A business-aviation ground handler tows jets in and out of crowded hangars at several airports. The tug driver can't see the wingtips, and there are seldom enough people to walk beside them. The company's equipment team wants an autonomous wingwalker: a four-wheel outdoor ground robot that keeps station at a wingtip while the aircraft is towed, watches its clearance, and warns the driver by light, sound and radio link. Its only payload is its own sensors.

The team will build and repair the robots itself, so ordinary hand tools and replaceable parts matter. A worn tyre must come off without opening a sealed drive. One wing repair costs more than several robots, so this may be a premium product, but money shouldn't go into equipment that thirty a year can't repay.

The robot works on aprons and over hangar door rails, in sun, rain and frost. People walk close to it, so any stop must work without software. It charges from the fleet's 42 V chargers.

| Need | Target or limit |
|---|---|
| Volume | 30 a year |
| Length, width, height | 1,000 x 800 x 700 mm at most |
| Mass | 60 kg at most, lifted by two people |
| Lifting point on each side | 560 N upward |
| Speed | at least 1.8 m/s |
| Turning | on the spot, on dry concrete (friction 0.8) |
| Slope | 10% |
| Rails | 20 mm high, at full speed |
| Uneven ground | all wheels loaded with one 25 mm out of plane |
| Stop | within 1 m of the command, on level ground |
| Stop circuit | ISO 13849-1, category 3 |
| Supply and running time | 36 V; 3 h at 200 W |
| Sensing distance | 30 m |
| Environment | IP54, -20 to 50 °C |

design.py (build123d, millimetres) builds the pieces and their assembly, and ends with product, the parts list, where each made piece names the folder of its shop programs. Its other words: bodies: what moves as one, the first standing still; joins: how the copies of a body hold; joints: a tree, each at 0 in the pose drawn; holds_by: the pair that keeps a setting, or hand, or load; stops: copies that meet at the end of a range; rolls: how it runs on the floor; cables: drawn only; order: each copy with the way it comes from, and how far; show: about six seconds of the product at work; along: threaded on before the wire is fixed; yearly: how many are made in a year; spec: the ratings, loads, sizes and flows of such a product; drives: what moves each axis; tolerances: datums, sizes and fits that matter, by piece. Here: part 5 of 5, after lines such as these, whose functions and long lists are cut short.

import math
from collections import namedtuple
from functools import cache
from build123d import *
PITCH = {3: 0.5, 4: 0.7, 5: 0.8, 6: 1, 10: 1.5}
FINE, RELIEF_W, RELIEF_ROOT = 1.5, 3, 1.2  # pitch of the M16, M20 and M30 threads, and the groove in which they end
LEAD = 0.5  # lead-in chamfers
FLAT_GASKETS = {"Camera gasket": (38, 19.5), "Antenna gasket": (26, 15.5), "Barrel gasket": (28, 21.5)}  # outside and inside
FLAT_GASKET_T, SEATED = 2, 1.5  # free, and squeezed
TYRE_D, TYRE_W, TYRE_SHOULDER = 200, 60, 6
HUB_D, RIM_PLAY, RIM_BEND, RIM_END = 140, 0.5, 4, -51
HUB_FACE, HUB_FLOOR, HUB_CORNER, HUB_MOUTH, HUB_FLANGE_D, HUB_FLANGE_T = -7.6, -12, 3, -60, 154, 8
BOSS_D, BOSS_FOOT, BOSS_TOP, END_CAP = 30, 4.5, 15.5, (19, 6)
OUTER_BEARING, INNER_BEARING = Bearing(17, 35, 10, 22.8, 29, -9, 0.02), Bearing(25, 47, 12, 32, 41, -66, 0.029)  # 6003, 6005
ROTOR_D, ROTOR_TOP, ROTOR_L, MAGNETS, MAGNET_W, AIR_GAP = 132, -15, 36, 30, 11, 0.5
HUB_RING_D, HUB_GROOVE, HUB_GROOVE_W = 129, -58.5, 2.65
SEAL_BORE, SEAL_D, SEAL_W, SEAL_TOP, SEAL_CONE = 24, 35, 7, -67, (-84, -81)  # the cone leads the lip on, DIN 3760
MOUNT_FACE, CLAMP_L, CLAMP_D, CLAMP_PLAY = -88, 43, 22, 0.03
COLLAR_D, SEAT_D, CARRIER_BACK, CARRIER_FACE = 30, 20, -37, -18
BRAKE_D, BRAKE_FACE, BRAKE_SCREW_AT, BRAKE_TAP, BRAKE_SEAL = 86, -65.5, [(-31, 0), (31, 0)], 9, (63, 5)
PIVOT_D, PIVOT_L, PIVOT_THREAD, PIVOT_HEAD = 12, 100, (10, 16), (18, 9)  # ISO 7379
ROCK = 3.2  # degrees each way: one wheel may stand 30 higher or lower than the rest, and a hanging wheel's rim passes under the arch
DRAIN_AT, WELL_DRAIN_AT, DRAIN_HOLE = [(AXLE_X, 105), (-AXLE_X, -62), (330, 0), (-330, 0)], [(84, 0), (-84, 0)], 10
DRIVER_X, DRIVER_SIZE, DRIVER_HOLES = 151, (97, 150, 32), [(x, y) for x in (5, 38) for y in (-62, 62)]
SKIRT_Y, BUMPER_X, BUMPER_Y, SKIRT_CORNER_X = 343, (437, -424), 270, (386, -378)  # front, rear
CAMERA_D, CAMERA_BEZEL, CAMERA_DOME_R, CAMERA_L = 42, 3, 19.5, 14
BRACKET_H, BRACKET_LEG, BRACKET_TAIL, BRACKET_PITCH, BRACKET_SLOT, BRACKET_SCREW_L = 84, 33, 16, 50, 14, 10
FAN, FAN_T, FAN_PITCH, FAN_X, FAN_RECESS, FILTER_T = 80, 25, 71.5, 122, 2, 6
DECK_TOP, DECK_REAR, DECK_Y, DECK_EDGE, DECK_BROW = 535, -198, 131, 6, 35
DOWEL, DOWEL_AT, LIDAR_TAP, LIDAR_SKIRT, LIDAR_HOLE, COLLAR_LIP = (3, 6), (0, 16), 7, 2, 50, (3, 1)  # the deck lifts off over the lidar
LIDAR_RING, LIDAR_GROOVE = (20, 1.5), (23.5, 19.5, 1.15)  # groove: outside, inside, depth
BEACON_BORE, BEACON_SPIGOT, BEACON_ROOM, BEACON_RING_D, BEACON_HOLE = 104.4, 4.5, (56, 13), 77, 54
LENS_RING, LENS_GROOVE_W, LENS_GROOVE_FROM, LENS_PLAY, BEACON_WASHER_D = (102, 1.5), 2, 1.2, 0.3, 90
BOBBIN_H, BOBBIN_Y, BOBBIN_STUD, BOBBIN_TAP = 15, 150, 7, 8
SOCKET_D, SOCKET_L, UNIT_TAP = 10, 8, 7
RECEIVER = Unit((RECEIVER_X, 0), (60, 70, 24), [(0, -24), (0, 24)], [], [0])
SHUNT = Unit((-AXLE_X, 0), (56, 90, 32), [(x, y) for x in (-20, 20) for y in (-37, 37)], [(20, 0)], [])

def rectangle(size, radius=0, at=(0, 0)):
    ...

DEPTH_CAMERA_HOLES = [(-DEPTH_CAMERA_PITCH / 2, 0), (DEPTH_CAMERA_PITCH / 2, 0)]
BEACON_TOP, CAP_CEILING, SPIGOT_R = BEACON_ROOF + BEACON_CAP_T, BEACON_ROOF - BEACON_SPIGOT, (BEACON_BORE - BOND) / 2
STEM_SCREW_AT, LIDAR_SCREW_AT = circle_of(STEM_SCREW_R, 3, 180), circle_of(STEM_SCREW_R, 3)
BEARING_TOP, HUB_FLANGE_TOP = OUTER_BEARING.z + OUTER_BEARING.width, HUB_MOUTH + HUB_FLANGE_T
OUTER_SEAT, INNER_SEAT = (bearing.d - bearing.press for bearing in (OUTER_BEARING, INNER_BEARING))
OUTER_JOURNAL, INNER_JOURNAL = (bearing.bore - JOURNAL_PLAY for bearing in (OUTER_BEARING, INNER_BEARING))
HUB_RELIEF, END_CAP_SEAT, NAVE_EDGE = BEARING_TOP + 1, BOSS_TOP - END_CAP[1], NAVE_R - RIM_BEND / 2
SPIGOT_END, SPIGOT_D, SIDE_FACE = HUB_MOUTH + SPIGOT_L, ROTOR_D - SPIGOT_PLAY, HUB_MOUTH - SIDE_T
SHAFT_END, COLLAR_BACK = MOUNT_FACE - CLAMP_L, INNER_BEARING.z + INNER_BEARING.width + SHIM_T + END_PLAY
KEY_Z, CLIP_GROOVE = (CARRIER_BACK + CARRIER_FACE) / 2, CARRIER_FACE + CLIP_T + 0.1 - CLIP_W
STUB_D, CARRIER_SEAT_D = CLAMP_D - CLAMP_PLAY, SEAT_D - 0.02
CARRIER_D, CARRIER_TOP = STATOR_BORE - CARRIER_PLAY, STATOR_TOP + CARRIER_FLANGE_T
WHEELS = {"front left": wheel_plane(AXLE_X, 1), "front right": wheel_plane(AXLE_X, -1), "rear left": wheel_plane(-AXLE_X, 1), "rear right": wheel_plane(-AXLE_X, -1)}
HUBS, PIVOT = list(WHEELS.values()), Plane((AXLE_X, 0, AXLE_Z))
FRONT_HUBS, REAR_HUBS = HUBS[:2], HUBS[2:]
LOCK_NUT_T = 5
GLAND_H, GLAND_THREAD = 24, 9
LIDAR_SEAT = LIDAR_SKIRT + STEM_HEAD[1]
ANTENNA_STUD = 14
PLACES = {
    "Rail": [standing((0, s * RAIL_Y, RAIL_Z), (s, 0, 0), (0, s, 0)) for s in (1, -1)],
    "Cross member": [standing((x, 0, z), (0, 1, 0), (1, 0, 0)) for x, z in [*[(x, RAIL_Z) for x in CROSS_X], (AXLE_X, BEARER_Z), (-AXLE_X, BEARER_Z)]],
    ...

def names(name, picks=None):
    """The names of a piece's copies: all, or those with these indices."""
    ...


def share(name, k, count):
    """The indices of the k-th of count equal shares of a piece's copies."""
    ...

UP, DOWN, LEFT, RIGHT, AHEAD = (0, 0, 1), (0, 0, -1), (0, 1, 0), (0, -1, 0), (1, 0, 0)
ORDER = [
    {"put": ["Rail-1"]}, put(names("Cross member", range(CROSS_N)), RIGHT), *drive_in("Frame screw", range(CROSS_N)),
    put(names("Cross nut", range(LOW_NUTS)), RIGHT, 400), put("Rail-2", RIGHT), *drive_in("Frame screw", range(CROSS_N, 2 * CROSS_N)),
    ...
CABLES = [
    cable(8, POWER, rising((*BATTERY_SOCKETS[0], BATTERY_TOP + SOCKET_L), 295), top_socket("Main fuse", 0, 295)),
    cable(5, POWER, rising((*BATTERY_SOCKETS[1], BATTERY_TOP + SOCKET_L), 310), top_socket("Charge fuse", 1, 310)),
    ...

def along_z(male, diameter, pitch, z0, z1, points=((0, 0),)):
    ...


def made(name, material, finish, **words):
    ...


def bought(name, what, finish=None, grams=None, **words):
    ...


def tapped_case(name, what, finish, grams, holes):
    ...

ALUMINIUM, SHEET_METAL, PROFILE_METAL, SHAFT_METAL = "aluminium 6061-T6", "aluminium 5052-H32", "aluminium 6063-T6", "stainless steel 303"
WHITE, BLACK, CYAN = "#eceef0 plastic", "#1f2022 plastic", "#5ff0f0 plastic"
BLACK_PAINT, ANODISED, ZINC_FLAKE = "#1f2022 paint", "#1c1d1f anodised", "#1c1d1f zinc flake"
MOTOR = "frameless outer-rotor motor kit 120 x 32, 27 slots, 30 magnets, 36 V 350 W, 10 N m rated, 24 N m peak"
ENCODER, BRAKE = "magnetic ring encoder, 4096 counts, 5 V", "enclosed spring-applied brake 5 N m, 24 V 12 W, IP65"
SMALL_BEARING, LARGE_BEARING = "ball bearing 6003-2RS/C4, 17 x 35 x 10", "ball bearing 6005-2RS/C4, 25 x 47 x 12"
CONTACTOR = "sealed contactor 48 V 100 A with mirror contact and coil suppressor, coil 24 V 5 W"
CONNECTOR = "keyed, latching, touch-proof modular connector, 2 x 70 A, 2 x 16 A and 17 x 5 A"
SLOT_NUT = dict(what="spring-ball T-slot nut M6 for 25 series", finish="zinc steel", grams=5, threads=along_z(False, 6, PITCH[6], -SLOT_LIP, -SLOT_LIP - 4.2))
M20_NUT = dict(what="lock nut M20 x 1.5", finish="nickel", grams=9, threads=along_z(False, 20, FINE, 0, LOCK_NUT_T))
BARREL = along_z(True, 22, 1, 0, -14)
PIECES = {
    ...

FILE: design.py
    **made("Wheel hub", ALUMINIUM, ANODISED, threads=along_z(True, BOSS_D, FINE, BOSS_TOP, BOSS_FOOT + RELIEF_W)), **made("Wheel rim", SHEET_METAL, ANODISED),
    **made("Side plate", ALUMINIUM, ANODISED), **made("Wheel shaft", SHAFT_METAL, "stainless steel"),
    **made("Stator carrier", ALUMINIUM, "aluminium"), **made("Wheel mount", ALUMINIUM, ANODISED),
    **made("Clamp cap", ALUMINIUM, ANODISED), **made("Axle beam", ALUMINIUM, ANODISED), **made("Axle fork", ALUMINIUM, ANODISED), **made("Axle guide", "acetal (POM)", BLACK),
    **made("Rail", PROFILE_METAL, ANODISED), **made("Cross member", PROFILE_METAL, ANODISED), **made("Post", PROFILE_METAL, ANODISED),
    **made("Floor pan", SHEET_METAL, BLACK_PAINT), **made("Belly pan", SHEET_METAL, BLACK_PAINT), **made("Rear panel", SHEET_METAL, BLACK_PAINT),
    **made("Handle", ALUMINIUM, ANODISED), **made("Handle plug", ALUMINIUM, "aluminium"),
    **made("Roof plate", SHEET_METAL, "aluminium"), **made("Electronics plate", SHEET_METAL, "aluminium"), **made("Battery strap", SHEET_METAL, "aluminium"),
    **made("Well wall", SHEET_METAL, "aluminium"), **made("Beacon washer", SHEET_METAL, "aluminium"), **made("Antenna washer", SHEET_METAL, "aluminium"),
    **made("Stop plate", SHEET_METAL, "#f0c800 paint"), **made("Shell bracket", SHEET_METAL, "aluminium"), **made("Hatch stiffener", "ASA", WHITE),
    **{name: piece for name in ("Skirt gasket", "Roof gasket", "Hatch gasket", "Battery pad", "Well seal", "Frame seal", "Panel gasket", "Duct seal", "Fan filter") for piece in made(name, "foam", "black foam").values()},
    **{name: piece for name in ("Safety board", "Light strip board", "Beacon board", "Hall board") for piece in made(name, "FR4", "green plastic").values()},

    **bought("Tyre", "solid rubber tyre 200 x 60 for a 145 rim", "black rubber", 880, material="rubber NR"),
    **bought("Stator", MOTOR, "dark grey steel", 960), **bought("Stator winding", MOTOR, "copper", 360), **bought("Rotor", MOTOR, "zinc steel", 565),
    **bought("Hall sensor", "Hall latch DRV5013ADQLPG, 5 V 3 mA", "black plastic", 0.1), **bought("Encoder head", ENCODER, "black plastic", 6), **bought("Encoder ring", ENCODER, "dark grey steel", 8),
    **bought("Brake", BRAKE, "blackened steel", 560, threads=along_z(False, 5, PITCH[5], MOUNT_FACE, MOUNT_FACE + BRAKE_TAP, BRAKE_SCREW_AT)), **bought("Brake rotor", BRAKE, "blackened steel", 60),
    **bought("Bearing inner ring", SMALL_BEARING, "steel", 11), **bought("Bearing outer ring", SMALL_BEARING, "steel", 28),
    **bought("Inboard bearing inner ring", LARGE_BEARING, "steel", 24), **bought("Inboard bearing outer ring", LARGE_BEARING, "steel", 56),
    **bought("Shaft seal", "radial shaft seal 24 x 35 x 7, NBR", "black rubber", 7, material="rubber NBR"),
    **bought("Brake seal", "radial shaft seal 55 x 63 x 5, NBR", "black rubber", 7, material="rubber NBR"),
    **bought("End cap", "sealing end cap 19 x 6, NBR", "black rubber", 3, material="rubber NBR"),
    **bought("Bearing shim", "shim ring DIN 988 25 x 35 x 0.5", "steel", 2, material="steel DC01"),
    **bought("Hub O-ring", f"ORING {HUB_RING_D}x2"), **bought("Beacon O-ring", f"ORING {BEACON_RING_D}x2"), **bought("Lens O-ring", "ORING {}x{}".format(*LENS_RING)),
    **bought("Lidar O-ring", "ORING {}x{}".format(*LIDAR_RING)),
    **bought("Key", "parallel key DIN 6885 A 6 x 6 x 16", "steel", 4, material="steel C45"),
    **bought("Circlip", "circlip DIN 471 20 x 1.2", "blackened steel", 1.5, material="spring steel", flexible=True),
    **bought("Hall spacer", "spacer 3.2 x 6 x 18", "brass", 3, material="brass C360"),
    **bought("Shoulder screw", "shoulder screw ISO 7379 12 x 100 M10, stainless, thread lock", "stainless steel", 112, threads=along_z(True, 10, PITCH[10], -PIVOT_L, -PIVOT_L - PIVOT_THREAD[1])),
    **bought("Pivot bush", "flanged dry-running polymer bush 12 x 14 x 17", "dark grey plastic", 1.5, material="PA6-GF30"),
    **bought("Axle buffer", "bump stop 70 x 25 x 8, rubber of 70 Shore A vulcanised to a steel plate with two holes", "black rubber", 38),
    **bought("Guide sleeve", "flanged compression limiter 6.6 x 11 x 38", "stainless steel", 20, material="stainless steel 304"),
    **bought("Drain valve", "push-in duckbill drain valve for a 10 hole", "black rubber", 0.5, material="rubber EPDM"),
    **bought("Lidar collar", "half of a split grommet 19 for a 50 hole", "white rubber", 5, material="rubber EPDM"),
    **bought("Thermal pad", "insulating thermal pad 0.5, cut to outline", "grey rubber", 6, material="silicone"),
    **bought("Rubber bobbin", "rubber bobbin mount 20 x 15, M6 male and female", "black rubber", 14,
             threads=along_z(True, 6, PITCH[6], 0, -BOBBIN_STUD) + along_z(False, 6, PITCH[6], BOBBIN_H, BOBBIN_H - BOBBIN_TAP)),
    **bought("Cable gland", "cable gland M20 x 1.5 with O-ring and split two-hole seal", "nickel", 30, threads=along_z(True, 20, FINE, 0, -GLAND_THREAD)),
    **bought("Grommet", "rubber grommet 40 for a 46 hole", "black rubber", 5, material="rubber EPDM"),
    **bought("Shaft grommet", "oval rubber grommet 13 x 10.5", "black rubber", 0.3, material="rubber EPDM"),
    **bought("Cable bush", "rubber cable bush 10 x 7 x 12", "black rubber", 0.5, material="rubber EPDM"),
    **bought("Stem bush", "slit rubber cable bush 15 x 5.5 x 12", "black rubber", 2, material="rubber EPDM"),
    **bought("Beacon bush", "slit rubber cable bush 7 x 3 x 7.5", "black rubber", 0.3, material="rubber EPDM"),

    **{name: piece for name, size in FLAT_GASKETS.items() for piece in bought(name, "flat EPDM gasket {} x {} x {}".format(*size, FLAT_GASKET_T), "black rubber", 0.5, material="rubber EPDM").values()},
    **bought("Isolator gasket", "flat EPDM gasket 58 x 58 x 2, supplied with the isolator", "black rubber", 4, material="rubber EPDM"),
    **bought("Shell sleeve", "flanged compression limiter 6.6 x 9 x 5", "stainless steel", 2, material="stainless steel 304"),
    **bought("Skirt sleeve", "flanged compression limiter 6.6 x 14 x 5 with a 24 flange", "stainless steel", 10, material="stainless steel 304"),
    **{name: piece for name in ("Deck sleeve", "Panel sleeve") for piece in bought(name, "flanged compression limiter M4 x 5", "stainless steel", 1.8, material="stainless steel 304").values()},
    **bought("Belly spacer", "spacer 6.6 x 12 x 2", "stainless steel", 1.2, material="stainless steel 304"),
    **bought("Shell seal", "self-adhesive EPDM foam tape 10 x 3", "black foam", 10, material="foam"),
    **bought("Hood seal", "self-adhesive EPDM foam tape, 6 wide", "black foam", 3, material="foam"),
    **bought("Rail nut", **SLOT_NUT), **bought("Cross nut", **SLOT_NUT), **bought("Post nut", **SLOT_NUT), **bought("Gland nut", **M20_NUT), **bought("Camera nut", **M20_NUT),
    **bought("Bracket screw", "flanged button head screw ISO 7380-2 M6 x 10", "zinc steel", 4, threads=along_z(True, 6, PITCH[6], 0, -BRACKET_SCREW_L)),
    **bought("Antenna nut", "lock nut M16 x 1.5", "nickel", 7, threads=along_z(False, 16, FINE, 0, LOCK_NUT_T)),
    **bought("Barrel nut", "panel nut M22 x 1", "nickel", 9, threads=along_z(False, 22, 1, 0, LOCK_NUT_T)),
    # All other machine screws, and the hub covers, are set with thread lock too: a dry patch where they pass ASA, which a liquid would craze.
    # Tightening torques in N m: M3 0.8, M4 2, M5 3 for button heads and 5 for cap heads, M6 8, the shoulder screw 25; 0.5 where a head bears on plastic.
    **{name: {"bought": what} for what, uses in {
        "ISO7380 M3x25": ["Hall screw, thread lock"], "ISO7380 M3x8": ["Lidar screw, thread lock"], "ISO7380 M5x10": ["Rim screw, thread lock"],
        "ISO4762 M3x20": ["Cap screw, thread lock"], "ISO4762 M3x6": ["Safety board screw", "Beacon board screw"], "ISO10642 M3x10": ["Encoder screw, thread lock"],
        "ISO10642 M6x20": ["Roof screw"], "ISO7380 M6x10": ["Bobbin screw"], "ISO7380 M6x14": ["Skirt screw"], "ISO7380 M6x16": ["Handle screw"], "ISO7380 M5x12": ["Shell screw, thread lock"],
        "ISO7380 M4x12": ["Receiver screw", "Beacon screw", "Stem screw"], "ISO7380 M4x10": ["Depth camera screw", "Duct screw"], "ISO7380 M4x8": ["Unit screw, thread lock"],
        "TAPPING 2.9x9.5": ["Strip screw"], "CLINCH M5": ["Strap nut", "Bracket nut"], "CLINCH M4": ["Panel nut", "Unit nut"], "STANDOFF M3x12": ["Standoff"],
        "INSERT M4x8": ["Hatch insert"], "ISO2338 3x8": ["Stator pin"], "ISO2338 3x6": ["Stem dowel"], "MAGNET 12x4": ["Hatch magnet", "Frame magnet"]}.items() for name in uses},
    # Screws that stand in the weather
    **{name: {"bought": what, "finish": ZINC_FLAKE} for what, uses in {
        "ISO4762 M6x30": ["Frame screw", "Clamp screw, thread lock"], "ISO4762 M6x20": ["Mount screw, thread lock"], "ISO4762 M5x50": ["Brake screw, thread lock"], "ISO7380 M6x10": ["Floor screw"],
        "ISO4762 M6x50": ["Guide screw, thread lock"], "ISO7380 M6x16": ["Fork screw, thread lock"], "ISO7380 M6x12": ["Buffer screw, thread lock"],
        "ISO7380 M6x14": ["Belly screw"], "ISO7380 M5x8": ["Strap screw, thread lock"], "ISO7380 M4x10": ["Driver screw", "Shunt screw", "Hatch screw", "Cowl screw"],
        "ISO7380 M4x12": ["Hub screw, thread lock", "Fan screw", "Panel screw", "Isolator screw"]}.items() for name in uses},
    **bought("Deck screw", "ISO7380 M4x12", "stainless steel"),

    **bought("Battery", "lithium-ion battery pack 36 V 20 Ah, 720 Wh, IP65, with protection board and thermistor", "#2a4f9c plastic", 4400),
    **tapped_case("Motor driver", "dual hub motor servo driver, 24 to 48 V, 15 A rated and 30 A peak a channel, CAN", "dark grey paint", 450, DRIVER_HOLES),
    **tapped_case("Shunt regulator", "shunt regulator 45 V with its 2 ohm resistor and a thermal cut-out, 50 W lasting and 1 kW for a second", ANODISED, 280, SHUNT.holes),
    **bought("Computer", "fanless GPU computer, 19 V 60 W, 1 TB, six coax camera ports, CAN", ANODISED, 1500),
    **bought("Ethernet switch", "gigabit Ethernet switch with a powered port, 12 V 15 W", "blue paint", 220),
    **bought("Router", "wireless and LTE router, 12 V 6 W", "grey paint", 240),
    **tapped_case("Satellite receiver", "RTK satellite receiver with patch antenna and inertial unit, USB 5 V 2 W", "light grey plastic", 110, RECEIVER.holes),
    **bought("Radio stop receiver", "radio stop receiver, 24 V 1 W, whose two safety contacts open after 150 ms of silence", "yellow plastic", 90),
    **bought("Main fuse", "covered fuse holder with a 60 A 58 V fuse", "black plastic", 70),
    **bought("Charge fuse", "covered fuse holder with a 15 A 58 V fuse", "black plastic", 70),
    **bought("Fuse block", "covered fuse block, 58 V 100 A, with a negative bus", "black plastic", 150),
    **bought("Contactor", CONTACTOR, "black plastic", 250), **bought("Second contactor", f"{CONTACTOR}, with precharge", "black plastic", 280),
    **bought("Safety relay", "two-channel safety relay, PL e, with cross-fault detection, monitored reset and three outputs of 6 A, 24 V 2 W", "yellow plastic", 190),
    **bought("Reserve battery", "lithium iron phosphate buffer battery 24 V 1.5 Ah with charger, fuse, protection board and thermistor", "grey plastic", 360),
    **bought("Panel socket", CONNECTOR, "grey plastic", 110), **bought("Panel plug", CONNECTOR, "grey plastic", 90),
    **bought("Converter 19 V", "DC converter 36 V to 19 V, 5 A", "aluminium", 270), **bought("Converter 24 V", "DC converter 36 V to 24 V, 5 A", "aluminium", 270),
    **bought("Converter 12 V", "DC converter 36 V to 12 V, 4 A", "aluminium", 270),
    **bought("Lidar", "360 degree 3D lidar, 40 m, Ethernet lead with RJ45 plug, 8 W, IP67", "#d4d6d4 plastic", 180, threads=along_z(False, 3, PITCH[3], LIDAR_SEAT, LIDAR_SEAT + LIDAR_TAP, LIDAR_SCREW_AT)),
    **bought("Fisheye camera", "fisheye dome camera with gasket, coax, 9 V 1 W, IP67", "#0d1c52 plastic", 55, threads=along_z(True, 20, FINE, 0, -CAMERA_L)),
    **bought("Depth camera", "stereo depth camera, USB 5 V 3 W", "dark grey paint", 115, threads=along_z(False, 4, PITCH[4], 0, UNIT_TAP + 2, DEPTH_CAMERA_HOLES)),
    **bought("Antenna", "stub antenna for wireless and LTE, with gasket, M16 stud", "black plastic", 45, threads=along_z(True, 16, FINE, 0, -ANTENNA_STUD)),
    **bought("Fan", "fan 80 x 25, 24 V 5 W, 30 L/s free and 120 Pa shut, IP55, with M4 inserts", "black plastic", 100, threads=along_z(False, 4, PITCH[4], 0, FAN_T, rectangle((FAN_PITCH, FAN_PITCH)))),
    **bought("Stop button", "emergency stop button, latching, 40 mushroom, three break contacts, with gasket, 24 V 3 A, IP65", "#c81e1e plastic", 45, threads=BARREL),
    **bought("Isolator switch", "flange-mounted battery isolator switch 48 V 100 A, two M8 studs with boots, IP65", "#c81e1e plastic", 170),
    **bought("Charging socket", "keyed charging socket 42 V 10 A with cap and gasket, IP65", "black plastic", 35, threads=BARREL),
    **bought("Release switch", "hold-to-release push button for the brakes, spring return, three changeover contacts, with gasket, 24 V 6 A, IP65", "black plastic", 50, threads=BARREL),
    **bought("Reset button", "push button with gasket, 24 V 1 A, IP65", "blue plastic", 25, threads=BARREL),
    **bought("Sounder", "panel sounder 24 V 1 W with gasket, 95 dB, IP65", "black plastic", 25, threads=BARREL),
}

TURNING = ("Tyre", "Wheel rim", "Rim screw, thread lock", "Hub cover", "End cap", "Wheel hub", "Side plate", "Rotor", "Encoder ring", "Shaft seal", "Hub O-ring", "Hub screw, thread lock",
           "Bearing outer ring", "Inboard bearing outer ring", "Brake rotor")
STANDING = ("Wheel shaft", "Stator carrier", "Stator", "Stator winding", "Stator pin", "Key", "Circlip", "Encoder head", "Encoder screw, thread lock", "Hall sensor", "Hall spacer", "Hall board",
            "Hall screw, thread lock", "Shaft grommet", "Cable bush", "Bearing shim", "Bearing inner ring", "Inboard bearing inner ring", "Brake", "Brake seal", "Brake screw, thread lock",
            "Clamp cap", "Clamp screw, thread lock")
BODIES = {f"{name} wheel": [copy for piece in TURNING for copy in names(piece, share(piece, k, 4))] for k, name in enumerate(WHEELS)}
FRONT_AXLE = ["Axle beam-1", *names("Pivot bush"), *[copy for piece in STANDING for copy in names(piece, share(piece, 0, 2))]]


def pairs(first, second, how):
    """Joins each copy of the first piece to the copy of the second that it belongs to."""
    ratio = len(PLACES[second]) / len(PLACES[first])
    return [[copy, f"{second}-{int(k * ratio) + 1}", how] for k, copy in enumerate(names(first))]


def nearest(first, second, how):
    return [[copy, min(zip(names(second), PLACES[second]), key=lambda other: (other[1].position - place.position).length)[0], how] for copy, place in zip(names(first), PLACES[first])]


JOINS = [
    # Retaining compound; the bearings' inner rings slide, each against its shoulder
    *pairs("Rotor", "Wheel hub", "glue"), *pairs("Encoder ring", "Wheel hub", "glue"), *pairs("Stator", "Stator carrier", "glue"), *pairs("Stator pin", "Stator carrier", "glue"),
    *pairs("Beacon reflector", "Beacon cap", "glue"),
    # Epoxy holds the Hall sensors in their notches
    *pairs("Hall sensor", "Stator", "glue"), *pairs("Hall sensor", "Hall board", "solder"),
    # Interference fits
    *pairs("Tyre", "Wheel rim", "press"),
    *pairs("Bearing outer ring", "Wheel hub", "press"), *pairs("Inboard bearing outer ring", "Side plate", "press"), *pairs("Cable bush", "Wheel shaft", "press"), *pairs("Shaft grommet", "Wheel shaft", "press"),
    *[[valve, "Floor pan-1" if k < len(DRAIN_AT) else "Belly pan-1", "press"] for k, valve in enumerate(names("Drain valve"))],
    *pairs("Stem bush", "Lidar stem", "press"), *pairs("Beacon bush", "Beacon cap", "press"),
    # These are sold over the nominal size that is drawn
    *pairs("Shaft seal", "Side plate", "press"), *pairs("Brake seal", "Brake", "press"), *pairs("End cap", "Wheel hub", "press"),
    *pairs("Pivot bush", "Axle beam", "press"), *pairs("Stem dowel", "Lidar stem", "press"),
    # Self-clinching parts, and brass inserts that are melted in: all stand as pressed
    *nearest("Strap nut", "Battery strap", "press"), *nearest("Bracket nut", "Shell bracket", "press"), *pairs("Panel nut", "Rear panel", "press"),
    *pairs("Unit nut", "Electronics plate", "press"), *pairs("Standoff", "Electronics plate", "press"), *pairs("Hatch insert", "Hatch frame", "press"),
    # Toughened methacrylate adhesive, whose line has no thickness here
    *pairs("Bumper pocket", "Skirt", "glue"), *pairs("Hatch frame", "Shell", "glue"), *pairs("Nose ledge", "Shell", "glue"), *pairs("Window frame", "Shell", "glue"),
    *pairs("Hatch grip", "Hatch", "glue"), *pairs("Hatch stiffener", "Hatch", "glue"), *pairs("Hatch magnet", "Hatch", "glue"), *pairs("Frame magnet", "Hatch frame", "glue"),
    *pairs("Shell sleeve", "Hatch frame", "glue"), *pairs("Handle", "Handle plug", "glue"), *pairs("Hatch magnet", "Frame magnet", "magnet"),
    # Elastic sealant, likewise
    *pairs("Window", "Window frame", "glue"), *pairs("Side light lens", "Hatch frame", "glue"), *pairs("Front light lens", "Nose ledge", "glue"),
    *pairs("Well wall", "Belly pan", "glue"), *pairs("Stop plate", "Sensor deck", "glue"),
    # Self-adhesive foam
    *pairs("Hatch gasket", "Hatch frame", "glue"), *pairs("Hood seal", "Nose ledge", "glue"), *pairs("Roof gasket", "Roof plate", "glue"), *pairs("Panel gasket", "Rear panel", "glue"),
    *pairs("Skirt gasket", "Rail", "glue"), *pairs("Well seal", "Belly pan", "glue"), *pairs("Duct seal", "Air duct", "glue"),
    *pairs("Battery pad", "Belly pan", "glue"), *nearest("Frame seal", "Cross member", "glue"), *pairs("Shell seal", "Skirt", "glue"),
]


def seat(diameter, z, size):
    return {"at": [0, 0, z], "d": diameter, "size": size, "ra": 0.8}


def shoulder(radius, z):
    return {"at": [radius, 0, z], "place": 0.05}


# The fits that centre each motor, and the faces that set its end play
TOLERANCES = {name: {"general": "ISO 2768-mK", "features": features} for name, features in {
    "Wheel hub": [seat(OUTER_SEAT, OUTER_BEARING.z + 5, "JS6"), seat(ROTOR_D, ROTOR_TOP - ROTOR_L / 2, "H7"), seat(END_CAP[0], END_CAP_SEAT + 2, "H8"),
                  shoulder(OUTER_SEAT / 2 - 1, BEARING_TOP), shoulder(HUB_D / 2 - 1, HUB_MOUTH)],
    "Side plate": [seat(INNER_SEAT, INNER_BEARING.z + 5, "JS6"), seat(SPIGOT_D, SPIGOT_END - 1, "js7"), seat(SEAL_D, SEAL_TOP - SEAL_W / 2, "H8"),
                   shoulder(INNER_SEAT / 2 - 1, INNER_BEARING.z), shoulder(HUB_D / 2 - 1, HUB_MOUTH)],
    "Wheel shaft": [seat(OUTER_JOURNAL, OUTER_BEARING.z + 5, "js6"), seat(INNER_JOURNAL, INNER_BEARING.z + 5, "js6"), seat(CARRIER_SEAT_D, KEY_Z, "js7"),
                    seat(SEAL_BORE, SEAL_TOP - SEAL_W / 2, "h9"), seat(STUB_D, MOUNT_FACE, "js7"), shoulder(OUTER_JOURNAL / 2 + LEAD, OUTER_BEARING.z), shoulder(COLLAR_D / 2 - 1, COLLAR_BACK)],
    "Stator carrier": [seat(CARRIER_D, KEY_Z, "js7"), seat(SEAT_D, KEY_Z, "H7")],
}.items()}

WHEEL_RPM = 172  # the drivers' limit, for 1.8 m/s; the motors could reach 210
product = {
    "name": "Autonomous wingwalker, a four-wheel outdoor ground robot",
    "yearly": 30,
    "pieces": PIECES,
    "bodies": {"chassis": [], "front axle": FRONT_AXLE, **BODIES},
    "joins": JOINS,
    "tolerances": TOLERANCES,
    "joints": [{"name": "front axle", "type": "hinge", "on": "chassis", "moves": "front axle", "at": list(PIVOT.origin), "axis": list(AHEAD), "range": [-ROCK, ROCK], "holds_by": "load"},
               *[{"name": name, "type": "hinge", "on": "front axle" if hub in FRONT_HUBS else "chassis", "moves": name, "at": list(hub.offset(-TYRE_W / 2).origin), "axis": list(LEFT)}
                 for name, hub in zip(BODIES, HUBS)]],
    "stops": [{"joint": "front axle", "at": side * ROCK, "between": ["Axle beam-1", buffer]} for side, buffer in zip((1, -1), names("Axle buffer"))],
    "drives": [{"joint": name, "by": [f"Stator-{k + 1}", f"Rotor-{k + 1}"], "rated": 10, "peak": 24, "speed": WHEEL_RPM * 6, "brake": True} for k, name in enumerate(BODIES)],
    "rolls": {"along": list(AHEAD), "wheels": [[name, f"Tyre-{k + 1}"] for k, name in enumerate(BODIES)]},
    "cables": CABLES,
    "order": ORDER,
    "show": [{"light": True, "seconds": 0.5}, {"move": {"roll": 900}, "seconds": 2.5}, {"light": True, "seconds": 0.5}, {"move": {"roll": 0}, "seconds": 2.5}],
    "spec": {"grams": 58000, "size": [BUMPER_X[0] - BUMPER_X[1], 2 * SKIRT_Y, DECK_TOP + BEACON_TOP + SEATED + CAMERA_BEZEL + CAMERA_DOME_R - 1],
             "volts": 36, "watts": 200, "run_hours": 3, "ip": 54, "use": "vehicle, outdoor", "celsius": [-20, 50],
             "loads": [{"on": handle, "newtons": 560, "way": list(UP)} for handle in names("Handle")]},  # half the weight, snatched
}
